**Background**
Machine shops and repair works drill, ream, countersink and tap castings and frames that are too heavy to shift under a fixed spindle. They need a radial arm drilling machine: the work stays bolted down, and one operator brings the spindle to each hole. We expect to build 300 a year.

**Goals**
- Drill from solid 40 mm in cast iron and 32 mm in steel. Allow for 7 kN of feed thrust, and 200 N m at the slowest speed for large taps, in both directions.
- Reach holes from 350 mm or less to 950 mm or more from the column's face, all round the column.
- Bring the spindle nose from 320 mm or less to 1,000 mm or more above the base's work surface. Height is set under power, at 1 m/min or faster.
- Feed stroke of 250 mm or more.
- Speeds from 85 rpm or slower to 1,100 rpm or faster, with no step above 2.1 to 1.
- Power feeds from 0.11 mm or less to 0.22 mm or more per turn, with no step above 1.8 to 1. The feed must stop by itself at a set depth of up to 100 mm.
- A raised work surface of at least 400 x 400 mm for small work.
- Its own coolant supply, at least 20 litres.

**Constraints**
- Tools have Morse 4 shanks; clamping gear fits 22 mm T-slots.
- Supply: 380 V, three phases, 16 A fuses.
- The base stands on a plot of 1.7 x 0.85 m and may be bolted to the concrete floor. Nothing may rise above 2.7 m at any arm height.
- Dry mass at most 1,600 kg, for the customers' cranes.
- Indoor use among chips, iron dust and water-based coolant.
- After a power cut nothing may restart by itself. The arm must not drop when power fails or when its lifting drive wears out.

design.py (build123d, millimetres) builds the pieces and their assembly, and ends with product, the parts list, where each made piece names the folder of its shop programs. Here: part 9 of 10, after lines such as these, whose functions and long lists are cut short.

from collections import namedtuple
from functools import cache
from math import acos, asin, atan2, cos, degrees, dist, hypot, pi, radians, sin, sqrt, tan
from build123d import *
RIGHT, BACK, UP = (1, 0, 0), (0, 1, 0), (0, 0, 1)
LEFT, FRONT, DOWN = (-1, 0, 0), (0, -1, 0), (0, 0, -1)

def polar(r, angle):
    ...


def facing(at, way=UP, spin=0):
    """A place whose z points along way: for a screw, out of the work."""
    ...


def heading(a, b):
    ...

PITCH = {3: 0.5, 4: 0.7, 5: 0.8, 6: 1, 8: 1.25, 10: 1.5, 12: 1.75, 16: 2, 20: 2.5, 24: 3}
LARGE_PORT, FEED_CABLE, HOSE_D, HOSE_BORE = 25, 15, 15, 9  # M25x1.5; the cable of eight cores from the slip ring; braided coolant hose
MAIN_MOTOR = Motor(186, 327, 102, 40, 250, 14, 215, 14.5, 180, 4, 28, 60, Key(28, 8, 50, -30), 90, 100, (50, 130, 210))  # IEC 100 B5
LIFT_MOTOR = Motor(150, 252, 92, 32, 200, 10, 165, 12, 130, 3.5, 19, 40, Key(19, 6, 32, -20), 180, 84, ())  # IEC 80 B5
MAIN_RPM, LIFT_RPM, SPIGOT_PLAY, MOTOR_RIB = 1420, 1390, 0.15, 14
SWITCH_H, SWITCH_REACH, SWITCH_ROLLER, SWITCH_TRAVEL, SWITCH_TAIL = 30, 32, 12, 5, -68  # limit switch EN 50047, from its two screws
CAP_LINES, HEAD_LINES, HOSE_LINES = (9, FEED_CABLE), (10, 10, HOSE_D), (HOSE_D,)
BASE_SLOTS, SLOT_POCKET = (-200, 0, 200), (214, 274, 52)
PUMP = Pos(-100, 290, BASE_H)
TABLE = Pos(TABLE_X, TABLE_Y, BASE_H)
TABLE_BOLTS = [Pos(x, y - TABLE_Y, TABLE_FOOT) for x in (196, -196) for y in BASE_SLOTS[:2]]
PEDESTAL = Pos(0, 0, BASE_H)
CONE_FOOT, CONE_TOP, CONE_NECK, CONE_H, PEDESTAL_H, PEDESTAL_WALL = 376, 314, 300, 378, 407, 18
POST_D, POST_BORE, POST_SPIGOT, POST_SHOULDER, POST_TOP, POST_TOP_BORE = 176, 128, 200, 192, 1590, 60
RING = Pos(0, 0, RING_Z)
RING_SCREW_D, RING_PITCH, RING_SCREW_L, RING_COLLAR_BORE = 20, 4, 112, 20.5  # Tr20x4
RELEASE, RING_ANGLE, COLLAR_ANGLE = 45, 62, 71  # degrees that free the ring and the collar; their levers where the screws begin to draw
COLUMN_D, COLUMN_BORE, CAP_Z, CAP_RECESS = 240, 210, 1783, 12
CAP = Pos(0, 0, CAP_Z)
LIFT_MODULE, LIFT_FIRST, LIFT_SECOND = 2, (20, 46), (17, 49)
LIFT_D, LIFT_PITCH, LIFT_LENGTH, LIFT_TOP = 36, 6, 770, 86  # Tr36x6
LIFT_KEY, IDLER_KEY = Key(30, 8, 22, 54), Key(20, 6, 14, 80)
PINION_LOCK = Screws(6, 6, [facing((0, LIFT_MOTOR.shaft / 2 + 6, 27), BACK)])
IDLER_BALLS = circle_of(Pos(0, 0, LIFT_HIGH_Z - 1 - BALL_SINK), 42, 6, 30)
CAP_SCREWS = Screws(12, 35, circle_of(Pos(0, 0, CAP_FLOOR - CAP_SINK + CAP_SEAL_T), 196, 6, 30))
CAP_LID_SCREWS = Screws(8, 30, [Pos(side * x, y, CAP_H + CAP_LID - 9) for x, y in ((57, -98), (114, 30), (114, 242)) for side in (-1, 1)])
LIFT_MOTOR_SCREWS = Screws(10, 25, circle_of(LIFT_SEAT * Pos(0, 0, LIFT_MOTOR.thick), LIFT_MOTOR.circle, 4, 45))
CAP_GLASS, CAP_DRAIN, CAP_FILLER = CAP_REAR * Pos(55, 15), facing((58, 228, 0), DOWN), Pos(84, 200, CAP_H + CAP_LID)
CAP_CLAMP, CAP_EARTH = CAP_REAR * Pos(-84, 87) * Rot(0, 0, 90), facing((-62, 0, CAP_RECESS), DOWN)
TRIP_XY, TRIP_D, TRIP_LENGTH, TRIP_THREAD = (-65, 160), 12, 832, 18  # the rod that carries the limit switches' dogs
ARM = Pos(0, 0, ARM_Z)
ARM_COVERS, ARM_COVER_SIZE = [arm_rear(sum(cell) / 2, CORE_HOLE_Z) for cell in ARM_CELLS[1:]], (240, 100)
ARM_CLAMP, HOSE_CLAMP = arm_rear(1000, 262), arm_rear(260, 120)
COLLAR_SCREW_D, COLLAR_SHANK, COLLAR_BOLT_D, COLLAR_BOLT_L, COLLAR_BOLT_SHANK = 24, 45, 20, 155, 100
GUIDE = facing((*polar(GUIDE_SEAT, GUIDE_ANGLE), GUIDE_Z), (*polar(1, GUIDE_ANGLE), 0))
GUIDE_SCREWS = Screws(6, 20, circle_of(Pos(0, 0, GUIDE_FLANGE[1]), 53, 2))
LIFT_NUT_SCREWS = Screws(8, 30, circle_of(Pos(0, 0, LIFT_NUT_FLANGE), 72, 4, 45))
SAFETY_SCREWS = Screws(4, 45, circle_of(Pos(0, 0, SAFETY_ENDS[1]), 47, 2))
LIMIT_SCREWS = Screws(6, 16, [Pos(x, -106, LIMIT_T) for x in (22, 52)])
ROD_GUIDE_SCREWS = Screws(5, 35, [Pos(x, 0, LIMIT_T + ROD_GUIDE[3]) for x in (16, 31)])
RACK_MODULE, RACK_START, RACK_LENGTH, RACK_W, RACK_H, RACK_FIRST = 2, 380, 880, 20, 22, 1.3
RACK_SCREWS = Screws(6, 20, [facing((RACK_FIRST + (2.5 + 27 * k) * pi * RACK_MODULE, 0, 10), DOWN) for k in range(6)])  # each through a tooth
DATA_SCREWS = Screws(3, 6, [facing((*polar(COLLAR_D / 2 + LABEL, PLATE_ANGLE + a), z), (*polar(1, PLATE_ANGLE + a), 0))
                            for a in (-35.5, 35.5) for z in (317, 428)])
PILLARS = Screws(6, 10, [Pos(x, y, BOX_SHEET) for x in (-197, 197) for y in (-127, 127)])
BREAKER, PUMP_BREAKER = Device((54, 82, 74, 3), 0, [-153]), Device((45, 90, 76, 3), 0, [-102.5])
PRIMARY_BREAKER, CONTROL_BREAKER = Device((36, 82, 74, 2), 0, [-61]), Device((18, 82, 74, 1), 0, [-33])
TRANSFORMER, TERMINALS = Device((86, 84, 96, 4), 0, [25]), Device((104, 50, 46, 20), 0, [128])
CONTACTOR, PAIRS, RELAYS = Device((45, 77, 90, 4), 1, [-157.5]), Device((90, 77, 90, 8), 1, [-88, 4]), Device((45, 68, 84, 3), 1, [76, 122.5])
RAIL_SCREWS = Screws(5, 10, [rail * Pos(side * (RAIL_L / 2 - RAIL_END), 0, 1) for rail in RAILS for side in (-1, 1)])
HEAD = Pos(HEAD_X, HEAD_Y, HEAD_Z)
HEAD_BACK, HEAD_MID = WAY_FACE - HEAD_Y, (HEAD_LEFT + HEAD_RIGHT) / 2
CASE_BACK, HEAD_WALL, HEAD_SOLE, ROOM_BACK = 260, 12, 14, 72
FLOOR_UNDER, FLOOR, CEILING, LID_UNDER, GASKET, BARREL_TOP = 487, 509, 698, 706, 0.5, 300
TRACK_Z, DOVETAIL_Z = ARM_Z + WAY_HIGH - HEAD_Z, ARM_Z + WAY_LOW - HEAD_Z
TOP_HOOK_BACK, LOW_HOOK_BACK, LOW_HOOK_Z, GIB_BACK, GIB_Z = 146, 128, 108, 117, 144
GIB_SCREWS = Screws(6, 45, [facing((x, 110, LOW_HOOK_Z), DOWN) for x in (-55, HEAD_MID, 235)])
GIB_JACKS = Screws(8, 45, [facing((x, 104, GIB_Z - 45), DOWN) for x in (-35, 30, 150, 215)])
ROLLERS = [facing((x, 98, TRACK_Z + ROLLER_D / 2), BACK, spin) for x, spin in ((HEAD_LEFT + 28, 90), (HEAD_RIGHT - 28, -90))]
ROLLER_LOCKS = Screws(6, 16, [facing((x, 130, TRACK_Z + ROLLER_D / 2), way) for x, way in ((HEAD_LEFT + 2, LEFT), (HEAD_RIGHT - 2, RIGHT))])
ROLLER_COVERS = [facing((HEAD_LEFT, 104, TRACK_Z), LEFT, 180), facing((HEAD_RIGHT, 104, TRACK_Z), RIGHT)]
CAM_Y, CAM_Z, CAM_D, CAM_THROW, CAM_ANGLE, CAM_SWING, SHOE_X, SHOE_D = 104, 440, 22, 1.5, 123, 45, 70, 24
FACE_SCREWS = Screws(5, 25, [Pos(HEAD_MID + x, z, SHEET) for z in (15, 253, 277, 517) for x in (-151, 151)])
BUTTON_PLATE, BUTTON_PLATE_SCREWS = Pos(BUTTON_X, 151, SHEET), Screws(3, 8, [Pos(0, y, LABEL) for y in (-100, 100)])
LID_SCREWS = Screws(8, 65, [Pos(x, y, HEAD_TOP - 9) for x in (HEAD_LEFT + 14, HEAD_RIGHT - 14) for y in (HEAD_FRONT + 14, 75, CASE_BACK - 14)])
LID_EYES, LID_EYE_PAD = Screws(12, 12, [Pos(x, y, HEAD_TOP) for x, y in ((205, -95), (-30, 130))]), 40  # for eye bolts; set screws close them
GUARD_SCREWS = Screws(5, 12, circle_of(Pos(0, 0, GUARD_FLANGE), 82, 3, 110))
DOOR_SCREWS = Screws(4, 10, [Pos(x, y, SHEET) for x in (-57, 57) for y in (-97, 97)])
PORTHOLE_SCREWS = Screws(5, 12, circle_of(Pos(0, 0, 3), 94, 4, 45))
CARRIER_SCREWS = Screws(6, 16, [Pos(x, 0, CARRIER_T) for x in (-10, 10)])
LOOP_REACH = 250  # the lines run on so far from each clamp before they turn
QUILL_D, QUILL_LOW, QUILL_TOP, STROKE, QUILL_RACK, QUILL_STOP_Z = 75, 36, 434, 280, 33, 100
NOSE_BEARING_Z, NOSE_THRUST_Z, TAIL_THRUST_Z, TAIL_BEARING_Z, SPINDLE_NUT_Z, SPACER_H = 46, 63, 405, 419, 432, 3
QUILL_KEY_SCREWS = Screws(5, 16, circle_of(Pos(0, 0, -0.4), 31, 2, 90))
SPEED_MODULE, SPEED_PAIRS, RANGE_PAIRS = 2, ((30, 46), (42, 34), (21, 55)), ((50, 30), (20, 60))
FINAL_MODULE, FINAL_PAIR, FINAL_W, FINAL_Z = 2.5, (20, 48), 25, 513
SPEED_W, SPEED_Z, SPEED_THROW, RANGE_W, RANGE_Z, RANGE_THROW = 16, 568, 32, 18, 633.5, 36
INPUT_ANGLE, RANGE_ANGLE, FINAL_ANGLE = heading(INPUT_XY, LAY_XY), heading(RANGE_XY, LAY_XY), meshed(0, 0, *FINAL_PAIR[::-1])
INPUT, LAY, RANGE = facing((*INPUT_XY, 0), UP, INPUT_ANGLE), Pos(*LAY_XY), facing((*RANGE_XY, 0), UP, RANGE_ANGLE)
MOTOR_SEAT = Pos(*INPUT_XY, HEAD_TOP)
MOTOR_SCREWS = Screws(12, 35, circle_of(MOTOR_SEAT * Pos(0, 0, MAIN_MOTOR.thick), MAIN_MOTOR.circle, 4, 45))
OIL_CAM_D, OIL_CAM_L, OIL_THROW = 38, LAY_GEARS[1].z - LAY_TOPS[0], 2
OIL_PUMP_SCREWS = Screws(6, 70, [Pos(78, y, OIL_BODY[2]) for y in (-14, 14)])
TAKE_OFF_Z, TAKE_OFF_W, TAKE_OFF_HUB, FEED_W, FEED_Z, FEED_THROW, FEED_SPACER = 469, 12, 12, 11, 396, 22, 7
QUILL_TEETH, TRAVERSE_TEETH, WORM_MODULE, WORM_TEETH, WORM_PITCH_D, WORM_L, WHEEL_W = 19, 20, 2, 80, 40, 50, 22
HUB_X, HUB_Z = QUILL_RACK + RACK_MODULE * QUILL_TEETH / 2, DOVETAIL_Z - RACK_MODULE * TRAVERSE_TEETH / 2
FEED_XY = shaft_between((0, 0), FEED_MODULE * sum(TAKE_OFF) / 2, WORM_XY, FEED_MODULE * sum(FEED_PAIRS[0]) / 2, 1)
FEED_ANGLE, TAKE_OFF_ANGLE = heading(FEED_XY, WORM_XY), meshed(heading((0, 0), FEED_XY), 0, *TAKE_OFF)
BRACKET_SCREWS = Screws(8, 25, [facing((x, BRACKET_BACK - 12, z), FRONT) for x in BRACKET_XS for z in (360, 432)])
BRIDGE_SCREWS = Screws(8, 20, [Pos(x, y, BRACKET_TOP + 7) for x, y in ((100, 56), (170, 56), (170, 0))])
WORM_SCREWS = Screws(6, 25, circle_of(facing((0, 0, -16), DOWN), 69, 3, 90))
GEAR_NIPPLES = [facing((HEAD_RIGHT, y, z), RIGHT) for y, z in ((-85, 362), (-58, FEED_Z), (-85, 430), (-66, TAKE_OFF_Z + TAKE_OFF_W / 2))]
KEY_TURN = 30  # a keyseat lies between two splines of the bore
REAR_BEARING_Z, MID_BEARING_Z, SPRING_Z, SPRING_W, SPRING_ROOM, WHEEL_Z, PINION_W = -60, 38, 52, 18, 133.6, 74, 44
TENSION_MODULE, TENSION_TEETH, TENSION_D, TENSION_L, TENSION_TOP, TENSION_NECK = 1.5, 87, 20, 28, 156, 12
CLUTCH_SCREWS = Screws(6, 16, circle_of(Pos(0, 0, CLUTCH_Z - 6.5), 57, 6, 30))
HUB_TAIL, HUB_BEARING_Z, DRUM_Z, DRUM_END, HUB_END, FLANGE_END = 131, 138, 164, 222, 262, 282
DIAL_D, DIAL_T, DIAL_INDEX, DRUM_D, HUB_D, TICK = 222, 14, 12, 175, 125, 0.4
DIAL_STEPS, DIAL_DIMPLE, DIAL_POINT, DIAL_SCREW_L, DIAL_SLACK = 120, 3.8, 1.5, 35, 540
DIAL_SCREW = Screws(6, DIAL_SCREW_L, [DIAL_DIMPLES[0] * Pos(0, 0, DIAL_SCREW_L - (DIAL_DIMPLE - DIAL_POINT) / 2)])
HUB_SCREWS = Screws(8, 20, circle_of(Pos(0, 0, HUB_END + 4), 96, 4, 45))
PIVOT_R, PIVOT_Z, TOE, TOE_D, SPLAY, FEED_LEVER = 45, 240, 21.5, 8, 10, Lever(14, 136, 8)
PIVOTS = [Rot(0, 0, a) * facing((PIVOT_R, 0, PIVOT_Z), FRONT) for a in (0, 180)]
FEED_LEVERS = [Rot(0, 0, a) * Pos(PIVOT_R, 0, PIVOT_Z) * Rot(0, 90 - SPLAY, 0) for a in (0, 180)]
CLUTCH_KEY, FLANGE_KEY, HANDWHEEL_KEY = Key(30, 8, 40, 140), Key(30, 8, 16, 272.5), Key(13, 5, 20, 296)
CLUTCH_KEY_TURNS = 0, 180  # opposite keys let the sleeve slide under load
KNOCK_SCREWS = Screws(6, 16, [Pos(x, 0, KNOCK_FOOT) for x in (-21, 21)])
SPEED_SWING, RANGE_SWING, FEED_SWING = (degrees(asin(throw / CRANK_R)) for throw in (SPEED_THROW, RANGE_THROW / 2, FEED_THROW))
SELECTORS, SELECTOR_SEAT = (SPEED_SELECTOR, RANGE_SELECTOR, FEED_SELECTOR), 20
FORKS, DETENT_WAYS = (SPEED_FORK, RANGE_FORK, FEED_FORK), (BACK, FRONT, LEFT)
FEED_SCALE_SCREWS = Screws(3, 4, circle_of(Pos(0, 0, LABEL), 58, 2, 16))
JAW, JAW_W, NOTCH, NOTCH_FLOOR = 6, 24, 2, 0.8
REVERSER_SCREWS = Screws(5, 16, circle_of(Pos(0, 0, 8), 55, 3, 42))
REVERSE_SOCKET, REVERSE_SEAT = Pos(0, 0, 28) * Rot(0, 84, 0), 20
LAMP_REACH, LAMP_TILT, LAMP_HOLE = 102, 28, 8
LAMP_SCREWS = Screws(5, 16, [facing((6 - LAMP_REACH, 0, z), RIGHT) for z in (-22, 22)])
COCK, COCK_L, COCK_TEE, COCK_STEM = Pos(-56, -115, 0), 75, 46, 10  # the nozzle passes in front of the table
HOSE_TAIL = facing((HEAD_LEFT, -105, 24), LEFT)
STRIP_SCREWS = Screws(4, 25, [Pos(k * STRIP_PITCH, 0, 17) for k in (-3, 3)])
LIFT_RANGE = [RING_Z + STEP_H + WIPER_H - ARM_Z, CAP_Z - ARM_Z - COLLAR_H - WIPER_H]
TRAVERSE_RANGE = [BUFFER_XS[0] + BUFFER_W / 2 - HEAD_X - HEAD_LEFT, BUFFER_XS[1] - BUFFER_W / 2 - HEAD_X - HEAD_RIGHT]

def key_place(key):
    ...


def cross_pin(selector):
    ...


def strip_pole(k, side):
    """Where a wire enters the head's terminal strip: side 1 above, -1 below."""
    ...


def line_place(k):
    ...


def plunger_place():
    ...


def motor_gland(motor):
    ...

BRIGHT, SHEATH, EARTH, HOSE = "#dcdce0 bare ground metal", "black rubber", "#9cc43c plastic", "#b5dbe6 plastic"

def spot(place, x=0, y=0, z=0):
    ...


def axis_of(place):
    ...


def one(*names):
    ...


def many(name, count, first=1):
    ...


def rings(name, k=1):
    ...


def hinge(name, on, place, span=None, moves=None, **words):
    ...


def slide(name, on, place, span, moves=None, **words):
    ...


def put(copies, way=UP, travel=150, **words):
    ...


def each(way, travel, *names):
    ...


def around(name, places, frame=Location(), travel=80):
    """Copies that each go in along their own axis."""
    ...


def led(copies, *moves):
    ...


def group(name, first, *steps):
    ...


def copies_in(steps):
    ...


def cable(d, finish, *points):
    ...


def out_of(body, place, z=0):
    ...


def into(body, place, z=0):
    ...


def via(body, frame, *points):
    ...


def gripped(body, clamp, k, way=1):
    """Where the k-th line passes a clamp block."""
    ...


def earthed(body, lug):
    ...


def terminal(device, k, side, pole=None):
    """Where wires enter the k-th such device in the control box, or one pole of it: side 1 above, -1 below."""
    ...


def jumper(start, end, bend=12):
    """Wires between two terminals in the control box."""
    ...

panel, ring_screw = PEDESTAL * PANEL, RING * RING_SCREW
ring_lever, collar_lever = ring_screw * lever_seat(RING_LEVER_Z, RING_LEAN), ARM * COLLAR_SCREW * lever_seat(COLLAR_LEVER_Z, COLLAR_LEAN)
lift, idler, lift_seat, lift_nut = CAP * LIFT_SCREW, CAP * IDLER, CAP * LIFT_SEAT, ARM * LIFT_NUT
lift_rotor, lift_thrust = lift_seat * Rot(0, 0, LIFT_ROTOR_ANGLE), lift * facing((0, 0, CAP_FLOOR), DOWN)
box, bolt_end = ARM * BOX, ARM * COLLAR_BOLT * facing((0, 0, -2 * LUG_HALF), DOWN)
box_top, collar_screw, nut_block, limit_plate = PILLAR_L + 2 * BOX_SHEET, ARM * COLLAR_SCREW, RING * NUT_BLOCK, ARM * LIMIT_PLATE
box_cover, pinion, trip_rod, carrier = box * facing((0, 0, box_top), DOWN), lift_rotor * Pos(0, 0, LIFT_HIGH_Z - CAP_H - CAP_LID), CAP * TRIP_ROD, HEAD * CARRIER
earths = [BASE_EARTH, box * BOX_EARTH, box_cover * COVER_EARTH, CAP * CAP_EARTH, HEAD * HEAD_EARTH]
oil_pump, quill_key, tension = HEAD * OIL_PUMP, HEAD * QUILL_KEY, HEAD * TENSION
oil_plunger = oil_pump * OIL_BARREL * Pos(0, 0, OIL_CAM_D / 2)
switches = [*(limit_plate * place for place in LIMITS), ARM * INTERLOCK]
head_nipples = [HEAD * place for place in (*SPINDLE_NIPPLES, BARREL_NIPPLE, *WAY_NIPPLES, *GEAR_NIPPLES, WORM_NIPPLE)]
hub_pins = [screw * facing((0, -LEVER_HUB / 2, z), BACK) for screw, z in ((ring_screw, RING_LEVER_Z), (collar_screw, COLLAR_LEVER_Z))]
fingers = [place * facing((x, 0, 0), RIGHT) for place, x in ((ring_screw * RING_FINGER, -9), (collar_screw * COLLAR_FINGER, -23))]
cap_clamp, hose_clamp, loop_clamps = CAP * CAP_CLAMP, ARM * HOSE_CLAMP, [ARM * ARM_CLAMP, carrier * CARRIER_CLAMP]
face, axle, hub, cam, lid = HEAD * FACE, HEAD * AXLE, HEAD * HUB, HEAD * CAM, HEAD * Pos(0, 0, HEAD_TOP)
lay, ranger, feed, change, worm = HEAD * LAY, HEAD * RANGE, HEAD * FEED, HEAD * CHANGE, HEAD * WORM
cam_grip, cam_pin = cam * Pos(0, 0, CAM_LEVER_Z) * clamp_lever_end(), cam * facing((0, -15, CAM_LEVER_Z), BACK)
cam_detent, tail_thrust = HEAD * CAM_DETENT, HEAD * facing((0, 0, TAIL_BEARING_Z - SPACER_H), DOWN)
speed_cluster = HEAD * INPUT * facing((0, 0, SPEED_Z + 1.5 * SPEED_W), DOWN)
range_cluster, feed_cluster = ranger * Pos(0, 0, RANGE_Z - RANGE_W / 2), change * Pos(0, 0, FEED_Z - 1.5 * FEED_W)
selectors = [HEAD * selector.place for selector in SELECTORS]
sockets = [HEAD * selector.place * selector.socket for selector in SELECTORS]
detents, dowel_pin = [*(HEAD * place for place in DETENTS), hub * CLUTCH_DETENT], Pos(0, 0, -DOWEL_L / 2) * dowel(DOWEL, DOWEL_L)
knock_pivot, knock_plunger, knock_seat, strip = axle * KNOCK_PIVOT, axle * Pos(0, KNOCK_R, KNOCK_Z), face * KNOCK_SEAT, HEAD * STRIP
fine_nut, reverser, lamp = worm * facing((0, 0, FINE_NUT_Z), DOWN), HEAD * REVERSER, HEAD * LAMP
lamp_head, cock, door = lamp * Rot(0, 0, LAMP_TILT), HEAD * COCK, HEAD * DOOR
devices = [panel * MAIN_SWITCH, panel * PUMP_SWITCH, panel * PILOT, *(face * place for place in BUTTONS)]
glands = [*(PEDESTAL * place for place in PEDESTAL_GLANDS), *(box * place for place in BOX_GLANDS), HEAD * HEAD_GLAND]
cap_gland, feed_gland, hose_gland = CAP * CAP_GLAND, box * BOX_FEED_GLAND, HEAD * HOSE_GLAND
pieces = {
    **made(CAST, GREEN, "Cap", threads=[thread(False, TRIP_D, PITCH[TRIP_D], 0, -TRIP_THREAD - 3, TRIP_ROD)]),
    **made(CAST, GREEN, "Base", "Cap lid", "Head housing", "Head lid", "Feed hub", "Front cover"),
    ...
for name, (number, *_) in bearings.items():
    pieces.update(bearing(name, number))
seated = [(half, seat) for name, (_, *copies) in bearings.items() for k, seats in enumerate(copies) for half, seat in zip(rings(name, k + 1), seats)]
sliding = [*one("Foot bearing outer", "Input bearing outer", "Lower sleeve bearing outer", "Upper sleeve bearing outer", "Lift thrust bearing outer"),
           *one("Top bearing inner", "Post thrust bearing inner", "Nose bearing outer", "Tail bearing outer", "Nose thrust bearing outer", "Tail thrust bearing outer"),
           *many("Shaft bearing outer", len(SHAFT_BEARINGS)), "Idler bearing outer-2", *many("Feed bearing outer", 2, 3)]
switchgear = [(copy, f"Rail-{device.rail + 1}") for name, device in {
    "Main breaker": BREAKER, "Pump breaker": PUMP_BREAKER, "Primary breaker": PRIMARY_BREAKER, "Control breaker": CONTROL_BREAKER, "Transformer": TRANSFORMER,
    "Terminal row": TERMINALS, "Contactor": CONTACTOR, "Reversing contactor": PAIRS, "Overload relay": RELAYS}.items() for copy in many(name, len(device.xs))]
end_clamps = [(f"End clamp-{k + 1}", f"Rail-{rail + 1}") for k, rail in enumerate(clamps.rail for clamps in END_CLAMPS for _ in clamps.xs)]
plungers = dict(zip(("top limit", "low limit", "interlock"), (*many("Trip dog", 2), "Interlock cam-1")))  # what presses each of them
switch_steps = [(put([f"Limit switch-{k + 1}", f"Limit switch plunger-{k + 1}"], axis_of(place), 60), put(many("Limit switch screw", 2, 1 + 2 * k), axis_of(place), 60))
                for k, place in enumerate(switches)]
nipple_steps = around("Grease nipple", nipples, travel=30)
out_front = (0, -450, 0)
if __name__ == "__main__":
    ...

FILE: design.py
    arm_steps = [
        group("control box", "Control box-1", put(one("Inner box end", "Outer box end"), BACK)),
        group("box cover", "Box cover-1", put("Box gasket-1", FRONT), put("Cover earth screw-1", BACK), put("Earth lug-3", FRONT),
              put("Earth washer-3", FRONT), put("Cover earth nut-1", FRONT)),
        group("arm", "Arm-1", put("Rack-1", DOWN, 300), put(many("Arm screw", RACK_SCREWS), DOWN, 300),
              *[put(copies, way) for k, way in enumerate((UP, DOWN)) for copies in (f"Wiper felt-{k + 1}", f"Wiper ring-{k + 1}", many("Wiper screw", 4, 1 + 4 * k))],
              put("Lift nut-1", DOWN, 500), put(many("Lift nut screw", LIFT_NUT_SCREWS), DOWN, 450), *nipple_steps[1:-len(head_nipples)],
              put("Safety nut-1", DOWN, 450), put(many("Safety nut screw", SAFETY_SCREWS), DOWN, 450), put("Lift screw-1", UP, 450),
              put("Collar bolt-1", FRONT, 300), put("Bolt washer-5", BACK), put("Bolt nut-5", BACK), put("Bolt nut-6", BACK),
              *[put(many(f"Spreader {part}", 2), FRONT) for part in ("screw", "washer", "nut")], *each(BACK, 60, "Collar draw nut", "Lug screw"),
              *each(FRONT, 250, "Data plate", "Warning plate", "Collar screw"), *around("Data plate screw", DATA_SCREWS.places),
              put("Collar lever-1", axis_of(collar_lever), 60), put("Hub pin-2", axis_of(hub_pins[1]), 40), put("Clamp knob-2", axis_of(collar_lever), 20),
              *each(BACK, 40, "Interlock cam", "Collar stop pin"), put("Interlock pin-1", axis_of(fingers[1]), 50), *switch_steps[2],
              put("Limit plate-1", LEFT, 40), put(many("Lug screw", LIMIT_SCREWS, 2), LEFT, 40),
              *around("Arm cover", ARM_COVERS), put(many("Arm cover screw", 8), axis_of(ARM_CLAMP)), put("Loop clamp-1", axis_of(ARM_CLAMP)),
              put(many("Loop clamp screw", 2), axis_of(ARM_CLAMP)), put("Line clamp-1", BACK), put(many("Line clamp screw", 2), BACK),
              put("@control box", BACK, 200), put(many("Pillar", PILLARS), BACK), put(many("Rail", 2), BACK), put(many("Rail screw", RAIL_SCREWS), BACK),
              put("Large gland-2", axis_of(feed_gland), 40), led("Large gland nut-1", [-12 * v for v in axis_of(feed_gland)], (0, 150, 0)),
              *[step for k, place in enumerate(glands[2:-1]) for step in (put(f"Gland-{3 + k}", axis_of(place), 40),
                                                                         led(f"Gland nut-{1 + k}", [-12 * v for v in axis_of(place)], (0, 150, 0)))],
              *[put(f"Earth {part}-2", BACK) for part in ("lug", "washer", "bolt")], put([copy for copy, _ in switchgear], BACK), put(many("End clamp", len(end_clamps)), BACK),
              put("@box cover", BACK), put(many("Box screw", PILLARS), BACK)),
        put("@arm", UP, 950), put("Guide key-1", axis_of(GUIDE), 50), put(many("Arm screw", GUIDE_SCREWS, len(RACK_SCREWS.places) + 1), axis_of(GUIDE), 50),
    ]
    cap_steps = [
        group("cap", "Cap-1", put("Lift screw seal-1", DOWN), put(many("Cap dowel", 2)), put("Screw plug-3", DOWN), put("Oil glass-2", axis_of(CAP_GLASS)),
              put("Earth lug-4", DOWN), put("Earth washer-4", DOWN), put("Earth bolt-3", DOWN), put("Rotor drive screw-1", DOWN),
              put("Conduit clamp-1", axis_of(CAP_CLAMP)), put(many("Conduit clamp screw", 2), axis_of(CAP_CLAMP))),
        put(rings("Lift bearing")), put("@cap"), put(many("Sealing washer", CAP_SCREWS)), put(many("Cap screw", CAP_SCREWS)),
        put(rings("Lift thrust bearing")), put(rings("Idler bearing")),
        led("Lift key-1", (15, 0, 0), (0, 0, 150)), put("Lift wheel-1"), put("Lift locknut-1"), put("Lift locknut-2"),
        group("idler", "Idler shaft-1", put("Idler key-1", axis_of(idler * key_place(IDLER_KEY))), put("Ball carrier-1"), put(many("Clutch ball", len(IDLER_BALLS))),
              put("Idler wheel-1"), *[put(copy) for copy in many("Disc spring", 3)], put("Idler circlip-1"), put(rings("Idler bearing", 2))),
        put("@idler"), put("Cap gasket-1"), put("Cap lid-1"), put(many("Cap lid screw", CAP_LID_SCREWS)), put("Cap plate-1", RIGHT), put("Breather plug-2"),
        put("Large gland-1"),
        group("lift motor", one("Lift motor case", "Lift motor cowl", "Lift motor shaft"), put("Lift pinion-1", DOWN), *around("Pinion set screw", PINION_LOCK.places, pinion)),
        put("@lift motor"), *[led(copy, (0, 0, 30), (*polar(120, 45 + 90 * k), 0)) for k, copy in enumerate(many("Lift motor screw", LIFT_MOTOR_SCREWS))],
    ]
    limit_steps = [
        group("trip rod", "Trip rod-1", put("Trip rod nut-1"), *each(DOWN, TRIP_LENGTH, "Trip dog", "Rod guide"), put("Trip dog-2", DOWN), put(many("Dog set screw", 2), LEFT)),
        led("@trip rod", (0, 0, -TRIP_THREAD - 2), (-150, 0, 0)), put(many("Rod guide screw", ROD_GUIDE_SCREWS), LEFT, 60), *switch_steps[0], *switch_steps[1],
    ]
    head_steps = [
        group("quill", "Spindle-1", put("Nose seal-1", UP, 850), put(rings("Nose bearing"), UP, 850), put("Nose spacer-1", UP, 850),
              put(rings("Nose thrust bearing"), UP, 850), put("Quill-1", UP, 850), put(rings("Tail thrust bearing"), UP, 450), put("Tail spacer-1", UP, 450),
              put(rings("Tail bearing"), UP, 450), put("Tail spacer-2", UP, 450), put("Spindle locknut-1", UP, 450), put("Spindle locknut-2", UP, 450)),
        group("drive sleeve", "Drive sleeve-1", put("Bull gear key-1", RIGHT), put("Bull gear-1", UP, 250), put("Bull gear circlip-1", UP, 250),
              put(rings("Upper sleeve bearing")), put(rings("Lower sleeve bearing"), DOWN)),
        group("input shaft", "Speed cluster hub-1", put("Speed cluster key-1", (*polar(1, INPUT_ANGLE - KEY_TURN), 0)),
              *each(DOWN, 100, "Fast cluster gear", "Middle cluster gear"), put("Input shaft-1"), put(rings("Input bearing")), put(rings("Shaft bearing"), DOWN)),
        group("range cluster", "Range cluster hub-1", put("Range cluster key-1", (*polar(1, RANGE_ANGLE + KEY_TURN), 0)), put("Range cluster gear-1")),
        group("range shaft", "Gear shaft-2", *each(DOWN, 100, "Pinion circlip", "Final pinion"), put("Foot spacer-2", DOWN), put(rings("Shaft bearing", 3), DOWN),
              put("Pinion circlip-2"), put("@range cluster"), put(rings("Shaft bearing", 5))),
        *[group(f"{name.lower()} fork", f"{name} rod-1", put(f"Rod circlip-{2 * k + 1}", DOWN), put(f"{name} fork-1", UP, 250), put(f"Rod circlip-{2 * k + 2}"),
                *[put(f"Detent {part}-{k + 1}", DETENT_WAYS[k]) for part in ("ball", "spring", "screw")])
          for k, name in enumerate(("Speed", "Range", "Feed"))],
        group("oil pump", "Oil pump body-1", put("Suction ball-1"), *each(LEFT, 100, "Oil pump spring", "Oil pump plunger"),
              *each(UP, 50, "Delivery ball", "Oil union", "Oil pipe")),
        group("gear pack", "Gear shaft-1", put(rings("Shaft bearing", 2), DOWN),
              *[put(copy, UP, 250) for copy in ("Foot spacer-1", "Middle speed gear-1", "Oil pump cam-1", "Fast speed gear-1", "Speed spacer-1", "Slow speed gear-1",
                                                "Thin spacer-1", "High range gear-1", "Range spacer-1", "Low range pinion-1", "Thin spacer-2")],
              put(rings("Shaft bearing", 4)), put("@input shaft", (*polar(-1, INPUT_ANGLE), 0)), put("@range shaft", (*polar(-1, RANGE_ANGLE), 0)),
              put("@drive sleeve", LEFT), put("@speed fork", RIGHT), put("@range fork", RIGHT), put("@oil pump", RIGHT)),
        group("feed cluster", "Feed cluster hub-1", put("Feed cluster key-1", (*polar(1, FEED_ANGLE + KEY_TURN), 0)),
              *each(UP, 150, "Fine feed gear", "Middle feed gear", "Feed shaft"), put("Feed pinion shaft-1", (*polar(-1, FEED_ANGLE), 0)), put("@feed fork", LEFT)),
        group("feed box", "Feed bracket-1", put(rings("Feed bearing")), put(rings("Feed bearing", 2)), put("@feed cluster", UP, 200),
              put(rings("Feed bearing", 3)), put(rings("Feed bearing", 4)), put(many("Head dowel", 2, 5)), put("Feed bridge-1"), put(many("Bridge screw", BRIDGE_SCREWS)),
              put("Feed spacer-1"), put("Feed spacer-2", DOWN), put(many("Feed key", 2), (*polar(1, FEED_ANGLE), 0)),
              put("Take off wheel-1"), put("Feed circlip-1"), put("Overload driver-1", DOWN)),
        group("worm wheel", "Worm wheel-1", put("Clutch ring-1", FRONT), put(many("Clutch screw", CLUTCH_SCREWS), FRONT)),
        group("worm housing", "Worm housing-1", put(rings("Worm bearing")), put("Worm spacer-1", DOWN), put(rings("Worm bearing", 2), DOWN)),
        group("knock off", "Knock off bracket-1", put("Knock off lever-1", BACK), put("Knock off pin-1", RIGHT)),
        group("dial", "Depth dial-1", put("Knock off ramp-1", BACK)),
        group("feed hub", "Feed hub-1", put("@dial", BACK), *around("Dial screw", DIAL_SCREW.places, hub)),
        group("front cover", "Front cover-1", put(rings("Hub bearing"), BACK), put(one("Lower face plate", "Upper face plate"), FRONT),
              put("Button plate-1", FRONT), put(many("Button plate screw", BUTTON_PLATE_SCREWS), FRONT),
              *[put([f"Button body-{k + 1}", cap], FRONT) for k, cap in enumerate((*many("Lift button", 2), "Start button-1"))],
              put(one("Stop button body", "Stop button"), FRONT), put(many("Device nut", 4, 3), BACK),
              *each(FRONT, 150, "Feed selector", "Feed scale"), put(many("Feed scale screw", FEED_SCALE_SCREWS), FRONT),
              put("Crank-3", BACK), put("Cross pin-3"), put("Crank pin-3", BACK),
              put("Selector lever-1", axis_of(sockets[2])), put("Lever grip-3", axis_of(sockets[2])), put("@feed hub", FRONT),
              *each(BACK, 200, "Hub circlip", "Clutch sleeve", "Knock off spring", "Knock off plunger"), put("@knock off", BACK), put(many("Knock off screw", KNOCK_SCREWS), BACK)),
        *[group(f"selector {k + 1}", f"{name} selector-1", put(f"Selector seal-{k + 1}", LEFT)) for k, name in enumerate(("Speed", "Range"))],
        group("guard", "Guard flange-1", *each(UP, 50, "Spindle guard", "Guard cap")),
        group("side door", "Side door-1", put("Door knob-1", RIGHT), put("Door knob screw-1", LEFT)),
        *[group(f"roller {k}", f"Roller tyre-{k}", put(rings("Roller", k), BACK)) for k in (1, 2)],
        *[group(f"crank {k}", f"Crank-{k}", put(f"Crank pin-{k}", LEFT)) for k in (1, 2)],
        group("head", "Head housing-1",
              put("Clamp cam-1", LEFT, 250), put("Cam keeper screw-1", BACK, 200), led("Clamp shoe-1", (0, 0, -100), (0, 200, 0)),
              put("Cam keeper screw-2", BACK, 200), put("Core plug-1", UP, 200), put("Cam stop pin-1", LEFT),
              *[put(copy, BACK, 200) for copy in ("Detent ball-5", "Cam detent spring-1", "Detent screw-5")],
              put("@roller 1", LEFT), put("@roller 2", RIGHT), put(many("Roller pin", 2), BACK, 200), *around("Set screw", ROLLER_LOCKS.places),
              *around("Track felt", ROLLER_COVERS), *around("Roller cover", ROLLER_COVERS), put(many("Roller cover screw", 2), LEFT), put(many("Roller cover screw", 2, 3), RIGHT),
              put("Clamp lever-1", axis_of(cam * facing((0, 0, 0), RIGHT))), put("Cam pin-1", axis_of(cam_pin), 40),
              put("Clamp grip-1", axis_of(cam_grip)),
              put("Gib-1", RIGHT, 400), put(many("Gib screw", GIB_SCREWS), DOWN, 200), put("Traverse bush-1", BACK, 200),
              *[put(many(f"Gib jack {part}", GIB_JACKS), DOWN, 200) for part in ("screw", "nut")],
              put("Sleeve seal-1", UP, 250), put("@gear pack", UP, 250), put(many("Oil pump screw", OIL_PUMP_SCREWS), UP, 250),
              led("@crank 1", (0, 46, 0), (0, 0, 200)), led("@crank 2", (0, -40, 0), (0, 0, 200)),
              put("@selector 1", RIGHT), put("@selector 2", RIGHT),
              led("Take off key-1", (*polar(15, KEY_TURN), 0), out_front), *[led(copy, (0, 0, -40), out_front) for copy in one("Take off pinion", "Take off circlip")],
              *[step for k in (0, 1) for step in (put(f"Cross pin-{k + 1}", [v * (1, -1)[k] for v in axis_of(selectors[k] * cross_pin(SELECTORS[k]))], 200),
                                                  put(f"Speed lever-{k + 1}", axis_of(sockets[k])), put(f"Lever grip-{k + 1}", axis_of(sockets[k])))],
              put(many("Head dowel", 2)), put("Lid gasket-1"), put("Head lid-1"), put(many("Lid screw", LID_SCREWS)),
              led("Terminal strip-1", (5, 0, 0), out_front), put(many("Strip screw", STRIP_SCREWS), RIGHT),
              put("Spring barrel-1", FRONT, 300), put("Tension worm-1", DOWN, 170, lead=pi * TENSION_MODULE, at=spot(tension)), put("Set screw-3", LEFT),
              put(rings("Rear bearing"), FRONT, 300), put("@quill", DOWN, 900), put("Quill key-1", LEFT), put(many("Quill key screw", QUILL_KEY_SCREWS), LEFT),
              *each(LEFT, 80, "Drag pad", "Drag spring", "Drag screw"),
              put("Quill pinion-1", FRONT, 300), put(rings("Mid bearing"), FRONT, 300), put("Balance spring-1", FRONT, 300),
              put("Wheel circlip-1", FRONT, 300), put("@worm wheel", FRONT, 300), put("Wheel circlip-2", FRONT, 300),
              put(one("Reversing switch", "Reversing switch shaft"), DOWN), put(many("Reversing switch screw", REVERSER_SCREWS), DOWN),
              put("Worm shaft-1", DOWN, 340, lead=pi * WORM_MODULE, at=spot(worm)), put("@worm housing", DOWN), put(many("Worm housing screw", WORM_SCREWS), DOWN),
              put("Feed key-4", RIGHT), *each(DOWN, 100, "Fine feed wheel", "Fine feed washer", "Fine feed nut"),
              *[led(copies, (0, 0, 120), out_front) for copies in (rings("Feed bearing", 5), "Feed circlip-2", *many("Overload nut", 2), *one("Overload washer", "Overload spring"))],
              led("Feed key-3", (10, 0, 0), out_front), led("Overload carrier-1", (0, 0, 30), out_front), led(many("Overload ball", 4), (0, 0, 30), out_front),
              led("@feed box", (0, 0, 2), (*polar(5, heading((0, 0), FEED_XY)), 0), out_front),
              led(many("Head dowel", 2, 3), (0, -35, 0), (0, 0, -36), out_front), put(many("Bracket screw", BRACKET_SCREWS), FRONT, 40),
              *[led(f"Clutch key-{k + 1}", [10 * v for v in axis_of(hub * Rot(0, 0, turn) * key_place(CLUTCH_KEY))], out_front) for k, turn in enumerate(CLUTCH_KEY_TURNS)],
              put([*many("Gear grease pipe", len(GEAR_NIPPLES)), "Worm grease pipe-1"], RIGHT), *nipple_steps[-len(head_nipples):],
              put("@front cover", FRONT, 250), put(many("Face screw", FACE_SCREWS), FRONT),
              *[put(f"Detent {part}-4", axis_of(detents[3]), 60) for part in ("ball", "spring", "screw")],
              *around("Feed lever", [place * Rot(0, SPLAY, 0) for place in FEED_LEVERS], hub),
              *around("Lever pin", [place * Rot(180, 0, 0) for place in PIVOTS], hub), *around("Feed knob", FEED_LEVERS, hub),
              put("Wheel circlip-3", FRONT), put("Flange key-1", axis_of(hub * key_place(FLANGE_KEY)), 20),
              put("Hub flange-1", FRONT), put(many("Hub screw", HUB_SCREWS), FRONT),
              put("Flange set screw-1", axis_of(hub * facing((0, 0, 0), BACK))), put("Traverse bush-2", FRONT),
              put("Reverse hub-1", DOWN),
              put("Set screw-4", axis_of(reverser * facing((0, 0, 0), FRONT))), *each(axis_of(reverser * REVERSE_SOCKET), 100, "Reverse lever", "Reverse grip"),
              put("@side door", RIGHT), put(many("Door screw", DOOR_SCREWS), RIGHT), put("Oil glass-1", RIGHT),
              put("Inspection gasket-1", LEFT), put(one("Inspection cover", "Speed plate", "Hose tail"), LEFT), put(many("Head cover screw", PORTHOLE_SCREWS), LEFT),
              put("Breather plug-1"), put("Screw plug-2", DOWN), put("Earth lug-5", BACK), put("Earth washer-5", BACK), put("Earth bolt-4", BACK),
              put(f"Gland-{len(glands)}", BACK), put("Large gland-3", BACK),
              put(one("Main motor case", "Main motor cowl", "Main motor shaft")), put(many("Main motor screw", MOTOR_SCREWS), UP, 360),
              put("@guard"), put(many("Head cover screw", GUARD_SCREWS, len(PORTHOLE_SCREWS.places) + 1))),
        put("@head", RIGHT, 1000), put("Traverse pinion-1", DOWN, 200), put("Traverse shaft-1", FRONT, 500), put("Traverse set screw-1", DOWN), put("Handwheel key-1", RIGHT),
        *each(FRONT, 100, "Handwheel", "Handwheel nut"), put(many("Eye plug", LID_EYES)),
        put(one("Lamp bracket", "Lamp shade", "Lamp bulb", "Lamp bezel", "Lamp glass", "Lamp gasket", "Lamp handle"), RIGHT), put(many("Lamp screw", LAMP_SCREWS), RIGHT),
        put(one("Coolant cock", "Coolant cock plug"), DOWN), put("Nozzle-1", DOWN, 50),
        put("Line carrier-1", BACK), put(many("Line carrier screw", CARRIER_SCREWS), BACK), put("Loop clamp-2", BACK), put(many("Loop clamp screw", 2, 3), BACK),
    ]
    buffer_steps = [put(many("Stop block", 2), FRONT), put(many("Buffer screw", 4), FRONT), put(many("Buffer", 2), FRONT)]
    table_steps = [
        *[led(f"Table bolt-{k + 1}", (sum(SLOT_POCKET[:2]) / 2 - spot(TABLE * place)[0], 0, 0), (0, 0, 60), (0, -700, 0)) for k, place in enumerate(TABLE_BOLTS)],
        led("Table-1", (0, 0, 70), (0, -700, 0)), led(many("Bolt washer", 4), (0, 0, 50), (0, 700, 0)), led(many("Bolt nut", 4), (0, 0, 50), (0, 700, 0)),
    ]

    moving = {
        "pump": one("Pump rotor"), "main switch": one("Main switch knob"), "pump switch": one("Pump switch knob"),
        "ring clamp": one("Ring screw", "Ring lever", "Clamp knob", "Hub pin", "Ring stop pin"),
        "collar clamp": [*one("Collar screw", "Collar lever", "Interlock cam", "Interlock pin"), "Clamp knob-2", "Hub pin-2"],
        **{name: [f"Limit switch plunger-{k + 1}"] for k, name in enumerate(plungers)},
        "lift screw": [*one("Lift screw", "Lift wheel", "Lift key"), *many("Lift locknut", 2)],
        # wheel and shaft of the idler, and feed shaft and worm, part when their overload clutch slips
        "lift idler": [*one("Idler shaft", "Idler wheel", "Idler key", "Ball carrier", "Idler circlip"), *many("Clutch ball", len(IDLER_BALLS)), *many("Disc spring", 3)],
        "lift rotor": one("Lift motor shaft", "Lift pinion", "Pinion set screw"),
        "left roller": ["Roller tyre-1"], "right roller": ["Roller tyre-2"], "head clamp": one("Clamp cam", "Clamp lever", "Cam pin", "Clamp grip"),
        "handwheel": one("Traverse shaft", "Traverse pinion", "Traverse set screw", "Handwheel", "Handwheel key", "Handwheel nut"),
        "quill": one("Quill", "Nose seal"), "spindle": [*one("Spindle", "Nose spacer"), *many("Spindle locknut", 2), *many("Tail spacer", 2)],
        "drive sleeve": one("Drive sleeve", "Bull gear", "Bull gear key", "Bull gear circlip", "Take off pinion", "Take off key", "Take off circlip"),
        "range shaft": ["Gear shaft-2", "Foot spacer-2", "Final pinion-1", *many("Pinion circlip", 2)],
        "range cluster": one("Range cluster hub", "Range cluster gear", "Range cluster key"),
        "lay shaft": [*one("Gear shaft", "Middle speed gear", "Fast speed gear", "Slow speed gear", "High range gear", "Low range pinion", "Foot spacer",
                           "Range spacer", "Speed spacer", "Oil pump cam"), *many("Thin spacer", 2)],
        "oil plunger": one("Oil pump plunger"),
        "input shaft": one("Input shaft"), "main rotor": one("Main motor shaft"),
        "speed cluster": one("Speed cluster hub", "Fast cluster gear", "Middle cluster gear", "Speed cluster key"),
        **{f"{name.lower()} selector": [f"{name} selector-1", lever, *(f"{part}-{k + 1}" for part in ("Lever grip", "Crank", "Crank pin", "Cross pin"))]
           for k, (name, lever) in enumerate((("Speed", "Speed lever-1"), ("Range", "Speed lever-2"), ("Feed", "Selector lever-1")))},
        **{f"{name.lower()} fork": [f"{name} fork-1", f"Detent spring-{k + 1}", f"Detent screw-{k + 1}"] for k, name in enumerate(("Speed", "Range", "Feed"))},
        **{f"{name} detent": [f"Detent ball-{k + 1}"] for k, name in enumerate(("speed", "range", "feed", "clutch", "cam"))},
        "knock off lever": one("Knock off lever"), "knock off plunger": one("Knock off plunger"),
        "feed pinions": one("Feed pinion shaft", "Take off wheel", "Feed key", "Feed spacer", "Feed circlip"),
        "worm": [*one("Worm shaft", "Feed shaft", "Overload driver", "Overload carrier", "Overload spring", "Overload washer", "Fine feed wheel",
                      "Fine feed washer", "Fine feed nut"), *many("Overload nut", 2), *many("Overload ball", 4), *many("Feed key", 3, 2), "Feed spacer-2", "Feed circlip-2"],
        "feed cluster": one("Feed cluster hub", "Fine feed gear", "Middle feed gear", "Feed cluster key"),
        "worm wheel": [*one("Worm wheel", "Clutch ring"), *many("Clutch screw", CLUTCH_SCREWS)],
        "feed hub": [*one("Quill pinion", "Feed hub", "Hub flange", "Flange key", "Flange set screw", "Hub circlip"), *many("Clutch key", 2),
                     *many("Hub screw", HUB_SCREWS), *many("Wheel circlip", 3), *many("Lever pin", 2), "Traverse bush-2", "Detent spring-4", "Detent screw-4"],
        "depth dial": one("Depth dial", "Knock off ramp"), "dial screw": one("Dial screw"),
        "feed clutch": one("Clutch sleeve"), "right feed lever": ["Feed lever-1", "Feed knob-1"], "left feed lever": ["Feed lever-2", "Feed knob-2"],
        "reverser": [*one("Reversing switch shaft", "Reverse hub", "Reverse lever", "Reverse grip"), "Set screw-4"],
        "up button": ["Lift button-1"], "down button": ["Lift button-2"], "start button": one("Start button"), "stop button": one("Stop button"),
        "lamp": one("Lamp shade", "Lamp bulb", "Lamp bezel", "Lamp glass", "Lamp gasket", "Lamp handle"), "cock": one("Coolant cock plug"),
    }
    moving["feed selector"] += ["Feed scale-1", *many("Feed scale screw", FEED_SCALE_SCREWS)]
    apart = {copy for copies in moving.values() for copy in copies} | {half for half, _ in seated}
    bodies = {name: [copy for copy in copies if copy not in apart] for name, copies in {
        "frame": one("Base", "Pedestal"),
        "column": [*one("Column sleeve", "Slip ring rotor", "Top circlip", "Grease nipple", "Trip rod", "Trip rod nut"), *many("Trip dog", 2),
                   *many("Dog set screw", 2), *copies_in(cap_steps)],
        "arm": [*copies_in([*arm_steps, *buffer_steps, *switch_steps[0], *switch_steps[1]]), "Rod guide-1", *many("Rod guide screw", ROD_GUIDE_SCREWS)],
        "head": copies_in(head_steps)}.items()} | moving
    for half, seat in seated:
        next(copies for copies in bodies.values() if seat in copies).append(half)

    per_traverse_mm = 360 / (pi * RACK_MODULE * TRAVERSE_TEETH)
    top_rpm = MAIN_RPM * SPEED_PAIRS[1][0] / SPEED_PAIRS[1][1] * RANGE_PAIRS[0][0] / RANGE_PAIRS[0][1] * FINAL_PAIR[0] / FINAL_PAIR[1]
    lift_speed = LIFT_RPM * LIFT_FIRST[0] / LIFT_FIRST[1] * LIFT_SECOND[0] / LIFT_SECOND[1] * LIFT_PITCH / 60
    shifts = [("speed", "input shaft", speed_cluster, [-SPEED_SWING, SPEED_SWING], [-SPEED_THROW, SPEED_THROW], "Fast cluster gear-1"),
              ("range", "range shaft", range_cluster, [0, 2 * RANGE_SWING], [0, RANGE_THROW], "Range cluster gear-1"),
              ("feed", "worm", feed_cluster, [-FEED_SWING, FEED_SWING], [-FEED_THROW, FEED_THROW], "Feed cluster hub-1")]

    mouth, large_mouth, tail, contacts = 25, 31, -8, -44  # the ends of the glands; the back of a panel device
    conduit = [out_of("column", cap_gland, large_mouth),
               *via("column", CAP, ((-38, -6, 198), LEFT), ((-104, 22, 146), (-0.5, 0.8, -0.3)), ((-120, 150, 149), BACK), ((-104, 240, 143), BACK)), gripped("column", cap_clamp, 1),
               *via("arm", ARM, ((-125, 320, 230), DOWN), ((-25, 325, 120), RIGHT), ((70, 260, 250), UP)), into("arm", feed_gland, large_mouth)]
    loop = [[gripped("arm", loop_clamps[0], k), out_of("arm", loop_clamps[0] * line_place(k), LOOP_REACH),  # it rolls behind the arm
             into("head", loop_clamps[1] * line_place(k), LOOP_REACH), gripped("head", loop_clamps[1], k, -1)] for k in range(len(HEAD_LINES))]
    motor_run = [*via("arm", box, ((30, 2, 40), RIGHT), ((-145, -6, 56), RIGHT)), out_of("arm", glands[3], tail), out_of("arm", glands[3], mouth), *loop[0],
                 *via("head", HEAD, ((185, 322, 400), UP))]
    switch_runs = [[((20, 315, 380), RIGHT)], [((20, 315, 320), RIGHT)], [((-165, 150, 228), BACK), ((-70, 245, 225), RIGHT), ((10, 235, 225), RIGHT)]]
    feeder = [out_of("column", CAP, CAP_RECESS), *conduit, into("arm", feed_gland, tail), *via("arm", box, ((185, 85, 54), UP), ((0, 130, 40), RIGHT))]
    # Supplies: 380 V, three phases and earth, 8 A, from the works' 16 A fuses through the main switch and the slip ring to the main breaker;
    #   24 V, 4 A, from the 100 VA transformer, between the primary breaker and the control breaker. The pilot lamp lies behind the main switch.
    # The contactor feeds all three motors: the start button closes it and it holds itself; the stop button, an overload or a power cut drops it.
    # Spindle motor, 5 A: reversing contactor 1, worked by the reversing switch, overload relay 1, and its own cable behind the arm.
    # Lift motor, 2 A: reversing contactor 2, worked by the up and down buttons, overload relay 2, and its own cable behind the column.
    #   Each coil of a pair runs through the other's break contact, and a rocker keeps the two from closing together.
    #   A limit switch lies in each lift coil's circuit, and the collar's interlock in both: the arm moves only when it is free.
    # Pump, 0.2 A: contactor, pump breaker, three more ways of the slip ring, pump switch, its own cable.
    # Buttons, reversing switch, work lamp (1.5 A): 24 V, the control cable to the head.
    # Terminals: 0 to 2 earth, 3 to 5 the 24 V supply, 6 to 10 the five coils, 11 to 16 the limit switches and the interlock,
    #   17 to 19 the stop chain through both relays and the holding contact.
    cables = [
        cable(10, SHEATH, into("frame", glands[0], 90), into("frame", glands[0], -40), out_of("frame", devices[0], contacts)),  # mains, 4 x 2.5

        cable(10, SHEATH, into("frame", devices[0], contacts), *via("frame", PEDESTAL, ((0, 0, PEDESTAL_H), UP), ((0, 0, POST_TOP - 70), UP))),
        cable(6, SHEATH, into("frame", devices[1], contacts), *via("frame", PEDESTAL, ((-12, 0, PEDESTAL_H), UP), ((-12, 0, POST_TOP - 70), UP))),
        cable(6, SHEATH, into("frame", devices[0], contacts), out_of("frame", devices[2], contacts)),
        cable(8, SHEATH, into("frame", devices[1], contacts), out_of("frame", glands[1], -40), out_of("frame", glands[1], mouth),
              *via("frame", PUMP, ((58, -26, 110), BACK))),  # pump, 4 x 1
        cable(3, EARTH, earthed("frame", earths[0]), out_of("frame", devices[0] * Pos(0, -6), contacts)),
        # from the slip ring one flexible cable, 8 x 2.5: its sheath runs from gland to gland, and its cores go on in two bundles
        cable(8, SHEATH, *feeder, into("arm", terminal(BREAKER, 0, 1))), cable(6, SHEATH, *feeder, into("arm", terminal(PUMP_BREAKER, 0, 1))),
        cable(FEED_CABLE, SHEATH, *conduit),
        cable(3, EARTH, earthed("column", earths[3]), ("column", spot(CAP, -11, 0, CAP_RECESS - 7), RIGHT)),
        *[cable(3, EARTH, earthed("arm", lug), into("arm", terminal(TERMINALS, 0, 1, pole))) for lug, pole in zip(earths[1:], (2, 1))],
        jumper((BREAKER, 0, -1), (CONTACTOR, 0, 1)),
        cable(4, SHEATH, out_of("arm", terminal(CONTACTOR, 0, -1)), *via("arm", box, ((-195, -98, 45), UP), ((-195, -25, 45), UP), ((-130, -5, 45), LEFT)),
              into("arm", terminal(PAIRS, 0, 1))),
        jumper((PAIRS, 0, 1), (PAIRS, 1, 1)), jumper((PAIRS, 0, 1), (PUMP_BREAKER, 0, -1)), *[jumper((PAIRS, k, -1), (RELAYS, k, -1)) for k in range(2)],
        jumper((BREAKER, 0, -1), (PRIMARY_BREAKER, 0, -1)), jumper((PRIMARY_BREAKER, 0, 1), (TRANSFORMER, 0, 1)),
        jumper((TRANSFORMER, 0, -1), (CONTROL_BREAKER, 0, -1)), jumper((CONTROL_BREAKER, 0, 1), (TERMINALS, 0, 1, 3), 24),  # 24 V
        jumper((TRANSFORMER, 0, -1, 2), (TERMINALS, 0, -1, 5)),  # its return
        *[jumper((TERMINALS, 0, -1, 6 + k), coil, 24) for k, coil in enumerate([(CONTACTOR, 0, 1, 3), *((PAIRS, pair, 1, pole) for pair in (0, 1) for pole in (0, 7))])],
        *[jumper((TERMINALS, 0, -1, 17 + k), contact, 24) for k, contact in enumerate(((RELAYS, 0, 1, 0), (RELAYS, 1, 1, 0), (CONTACTOR, 0, 1, 3)))],
        cable(9, SHEATH, out_of("arm", terminal(RELAYS, 1, 1)), out_of("arm", glands[2], tail), out_of("arm", glands[2], mouth),  # lift motor, 4 x 1.5
              *via("arm", ARM, ((75, 200, 205), DOWN), ((-20, 290, 100), LEFT), ((-125, 295, 230), UP)),
              gripped("column", cap_clamp, 0, -1), into("column", lift_seat * motor_gland(LIFT_MOTOR))),
        *[cable(6, SHEATH, into("arm", switch * plunger_place(), SWITCH_TAIL), *via("arm", ARM, *run), into("arm", entry, mouth), into("arm", entry, tail),  # 2 x 0.75
                *via("arm", box, ((192, 105, 45), UP)), into("arm", terminal(TERMINALS, 0, 1, pole)))
          for switch, run, entry, pole in zip(switches, switch_runs, glands[5:], (11, 13, 15))],
        cable(10, SHEATH, out_of("arm", terminal(RELAYS, 0, 1)), *motor_run,  # spindle motor, 4 x 1.5
              *via("head", HEAD, ((200, 276, 580), UP), ((208, 272, 765), UP)), into("head", HEAD * MOTOR_SEAT * motor_gland(MAIN_MOTOR))),
        cable(10, SHEATH, out_of("arm", terminal(TERMINALS, 0, -1, 3)), *via("arm", box, ((20, 8, 22), RIGHT), ((-145, 8, 30), RIGHT)),  # control, 12 x 0.75
              out_of("arm", glands[4], tail), out_of("arm", glands[4], mouth), *loop[1],
              *via("head", HEAD, ((110, 300, 410), (-0.7, -0.7, 0))), into("head", glands[-1], mouth),
              into("head", glands[-1], ROOM_BACK - TOP_HOOK_BACK), *via("head", HEAD, ((42, 50, 370), DOWN), ((120, 50, 295), RIGHT), ((186, 30, 260), DOWN)),
              into("head", strip * strip_pole(11, 1))),
        cable(3, EARTH, out_of("arm", terminal(TERMINALS, 0, -1, 0)), *motor_run, into("head", earths[4] * facing((20, 0, 3), RIGHT))),  # the head's earth
        *[cable(4, SHEATH, out_of("head", strip * strip_pole(2 * k, 1 if k == 0 else -1)), out_of("head", device, contacts)) for k, device in enumerate(devices[3:])],
        cable(5, SHEATH, out_of("head", strip * strip_pole(8, -1)), *via("head", HEAD, ((222, -50, 95), FRONT)), out_of("head", reverser, -60)),
        cable(5, SHEATH, out_of("head", strip * strip_pole(10, -1)), *via("head", HEAD, ((238, -70, 115), FRONT), ((234, -128, 66), DOWN)), ("head", spot(lamp, -LAMP_REACH), RIGHT)),
        # from the pump to the arm the hose has 1 m more, which lies coiled on the base
        cable(HOSE_D, HOSE, *via("frame", PUMP, ((62, 0, 24), RIGHT), ((82, 0, 24), RIGHT), ((160, 15, 170), UP)),  # coolant, 9 x 15, from the pump to the head
              *via("arm", ARM, ((70, 300, -40), UP)), gripped("arm", hose_clamp, 0), *via("arm", ARM, ((590, 120, 130), RIGHT)), *loop[2],
              *via("head", HEAD, ((95, 325, 415), (-0.7, -0.7, 0))), into("head", hose_gland, large_mouth),
              into("head", hose_gland, ROOM_BACK - TOP_HOOK_BACK), *via("head", HEAD, ((-54, 0, 370), FRONT), ((-54, -105, 240), DOWN), ((-22, -105, 60), DOWN)),
              out_of("head", HEAD * HOSE_TAIL, -30)),
        # the clear loop, 9 x 13
        cable(13, HOSE, out_of("head", HEAD * HOSE_TAIL, 28), *via("head", HEAD, ((-180, -110, -16), DOWN)), *via("head", cock, ((-42, 0, -COCK_TEE), RIGHT))),
    ]

    product = {
        "name": "Radial arm drilling machine 40 x 1000",
        "yearly": 300,
        "pieces": pieces,
        "bodies": bodies,
        "joins": [
            *[[half, seat, "press"] for half, seat in seated if half not in sliding],
            *[[*one(a, b), "press"] for a, b in (
                ("Ring pin", "Clamp seat"), ("Hub pin", "Ring screw"), ("Ring stop pin", "Ring screw"), ("Interlock pin", "Collar screw"),
                ("Collar stop pin", "Arm"), ("Lift screw seal", "Cap"), ("Core plug", "Head housing"),
                ("Cam stop pin", "Head housing"), ("Cam pin", "Clamp cam"), ("Traverse bush", "Head housing"),
                ("Bull gear", "Drive sleeve"), ("Take off pinion", "Drive sleeve"), ("Take off wheel", "Feed pinion shaft"),
                ("Fast cluster gear", "Speed cluster hub"), ("Middle cluster gear", "Speed cluster hub"), ("Range cluster gear", "Range cluster hub"),
                ("Fine feed gear", "Feed cluster hub"), ("Middle feed gear", "Feed cluster hub"), ("Overload driver", "Feed shaft"),
                ("Feed rod", "Feed bracket"), ("Nose seal", "Quill"), ("Sleeve seal", "Head housing"),
                ("Knock off pin", "Knock off bracket"), ("Knock off ramp", "Depth dial"))],
            ["Hub pin-2", "Collar screw-1", "press"], ["Traverse bush-2", "Quill pinion-1", "press"], ["Pinion circlip-2", "Gear shaft-2", "clamp"],
            *[[pin, "Cap-1", "press"] for pin in many("Cap dowel", 2)], *[[pin, "Head housing-1", "press"] for pin in many("Head dowel", 4)],
            *[[pin, "Feed bracket-1", "press"] for pin in many("Head dowel", 2, 5)],
            *[[*one("Spindle guard", end), "weld"] for end in ("Guard flange", "Guard cap")],
            *[[*one("Control box", end), "weld"] for end in ("Inner box end", "Outer box end")],  # TIG, unbroken
            *[[pin, "Feed hub-1", "press"] for pin in many("Lever pin", 2)],
            *[[f"{pin}-{k}", f"Crank-{k}", "press"] for pin in ("Crank pin", "Cross pin") for k in (1, 2, 3)],
            *[[copy, rail_copy, "snap"] for copy, rail_copy in switchgear + end_clamps],
            *[[copy, "Base-1", "rests"] for copy in many("Strainer", 2)],
            # the union's nut drives a cutting ring into the pipe; the oil lifts each ball off its seat at every stroke
            [*one("Oil pipe", "Oil union"), "crimp"], *[[*one(name, "Oil pump body"), "rests"] for name in ("Suction ball", "Delivery ball")],
            *[[*one(a, b), "glue"] for a, b in (("Warning plate", "Arm"), ("Cap plate", "Cap"), ("Speed plate", "Head housing"), ("Box gasket", "Box cover"))],  # self-adhesive
            *[[f"Buffer-{k}", f"Stop block-{k}", "glue"] for k in (1, 2)],
            *[[pipe, "Head housing-1", "glue"] for pipe in (*many("Gear grease pipe", len(GEAR_NIPPLES)), "Worm grease pipe-1")],  # retaining compound
        ],
        "joints": [
            # bearings and slip ring turn all round; with its coolant hose on, the arm swings half a turn each way
            hinge("swing", "frame", RING, moves="column", after={"ring clamp": RELEASE}, holds_by=one("Front ring half", "Column sleeve")),
            slide("lift", "column", ARM, LIFT_RANGE, "arm", after={"collar clamp": RELEASE}),
            slide("traverse", "arm", HEAD * facing((HEAD_MID, HEAD_BACK, TRACK_Z), RIGHT), TRAVERSE_RANGE, "head", after={"head clamp": CAM_SWING}),
            slide("quill", "head", HEAD * Pos(0, 0, HUB_Z), [-STROKE, 0], holds_by=one("Drag pad", "Quill")),
            hinge("spindle", "quill", HEAD * Pos(0, 0, NOSE_BEARING_Z)),
            hinge("ring clamp", "frame", ring_screw, [0, RELEASE], type="screw", pitch=RING_PITCH),
            hinge("collar clamp", "arm", collar_screw, [0, RELEASE], type="screw", pitch=PITCH[COLLAR_SCREW_D]),
            hinge("head clamp", "head", cam, [0, CAM_SWING], holds_by=one("Clamp cam", "Clamp shoe")),
            slide("cam detent", "head", cam_detent, [-NOTCH, 0]),
            *[slide(name, "arm", place * plunger_place(), [-SWITCH_TRAVEL, 0]) for name, place in zip(plungers, switches)],
            hinge("lift screw", "column", lift), hinge("lift idler", "column", idler), hinge("lift rotor", "column", lift_rotor),
            hinge("handwheel", "head", axle),
            hinge("left roller", "head", HEAD * ROLLERS[0]), hinge("right roller", "head", HEAD * ROLLERS[1]),  # they roll as the head moves
            *[hinge(name, "head", place * Pos(0, 0, FLOOR)) for name, place in
              (("drive sleeve", HEAD), ("range shaft", ranger), ("lay shaft", lay), ("input shaft", HEAD * INPUT))],
            hinge("main rotor", "head", HEAD * MOTOR_SEAT), slide("oil plunger", "head", oil_plunger, [-OIL_THROW, OIL_THROW]),
            hinge("feed pinions", "head", feed * Pos(0, 0, FEED_Z)), hinge("worm", "head", worm), hinge("feed hub", "head", axle),
            hinge("worm wheel", "head", axle * Pos(0, 0, WHEEL_Z)),
            hinge("depth dial", "feed hub", hub * Pos(0, 0, DRUM_Z + DIAL_T / 2), after={"dial screw": DIAL_SLACK}, holds_by=one("Dial screw", "Feed hub")),
            hinge("dial screw", "depth dial", hub * DIAL_SCREW.places[0], [0, DIAL_SLACK], type="screw", pitch=PITCH[DIAL_SCREW.d]),
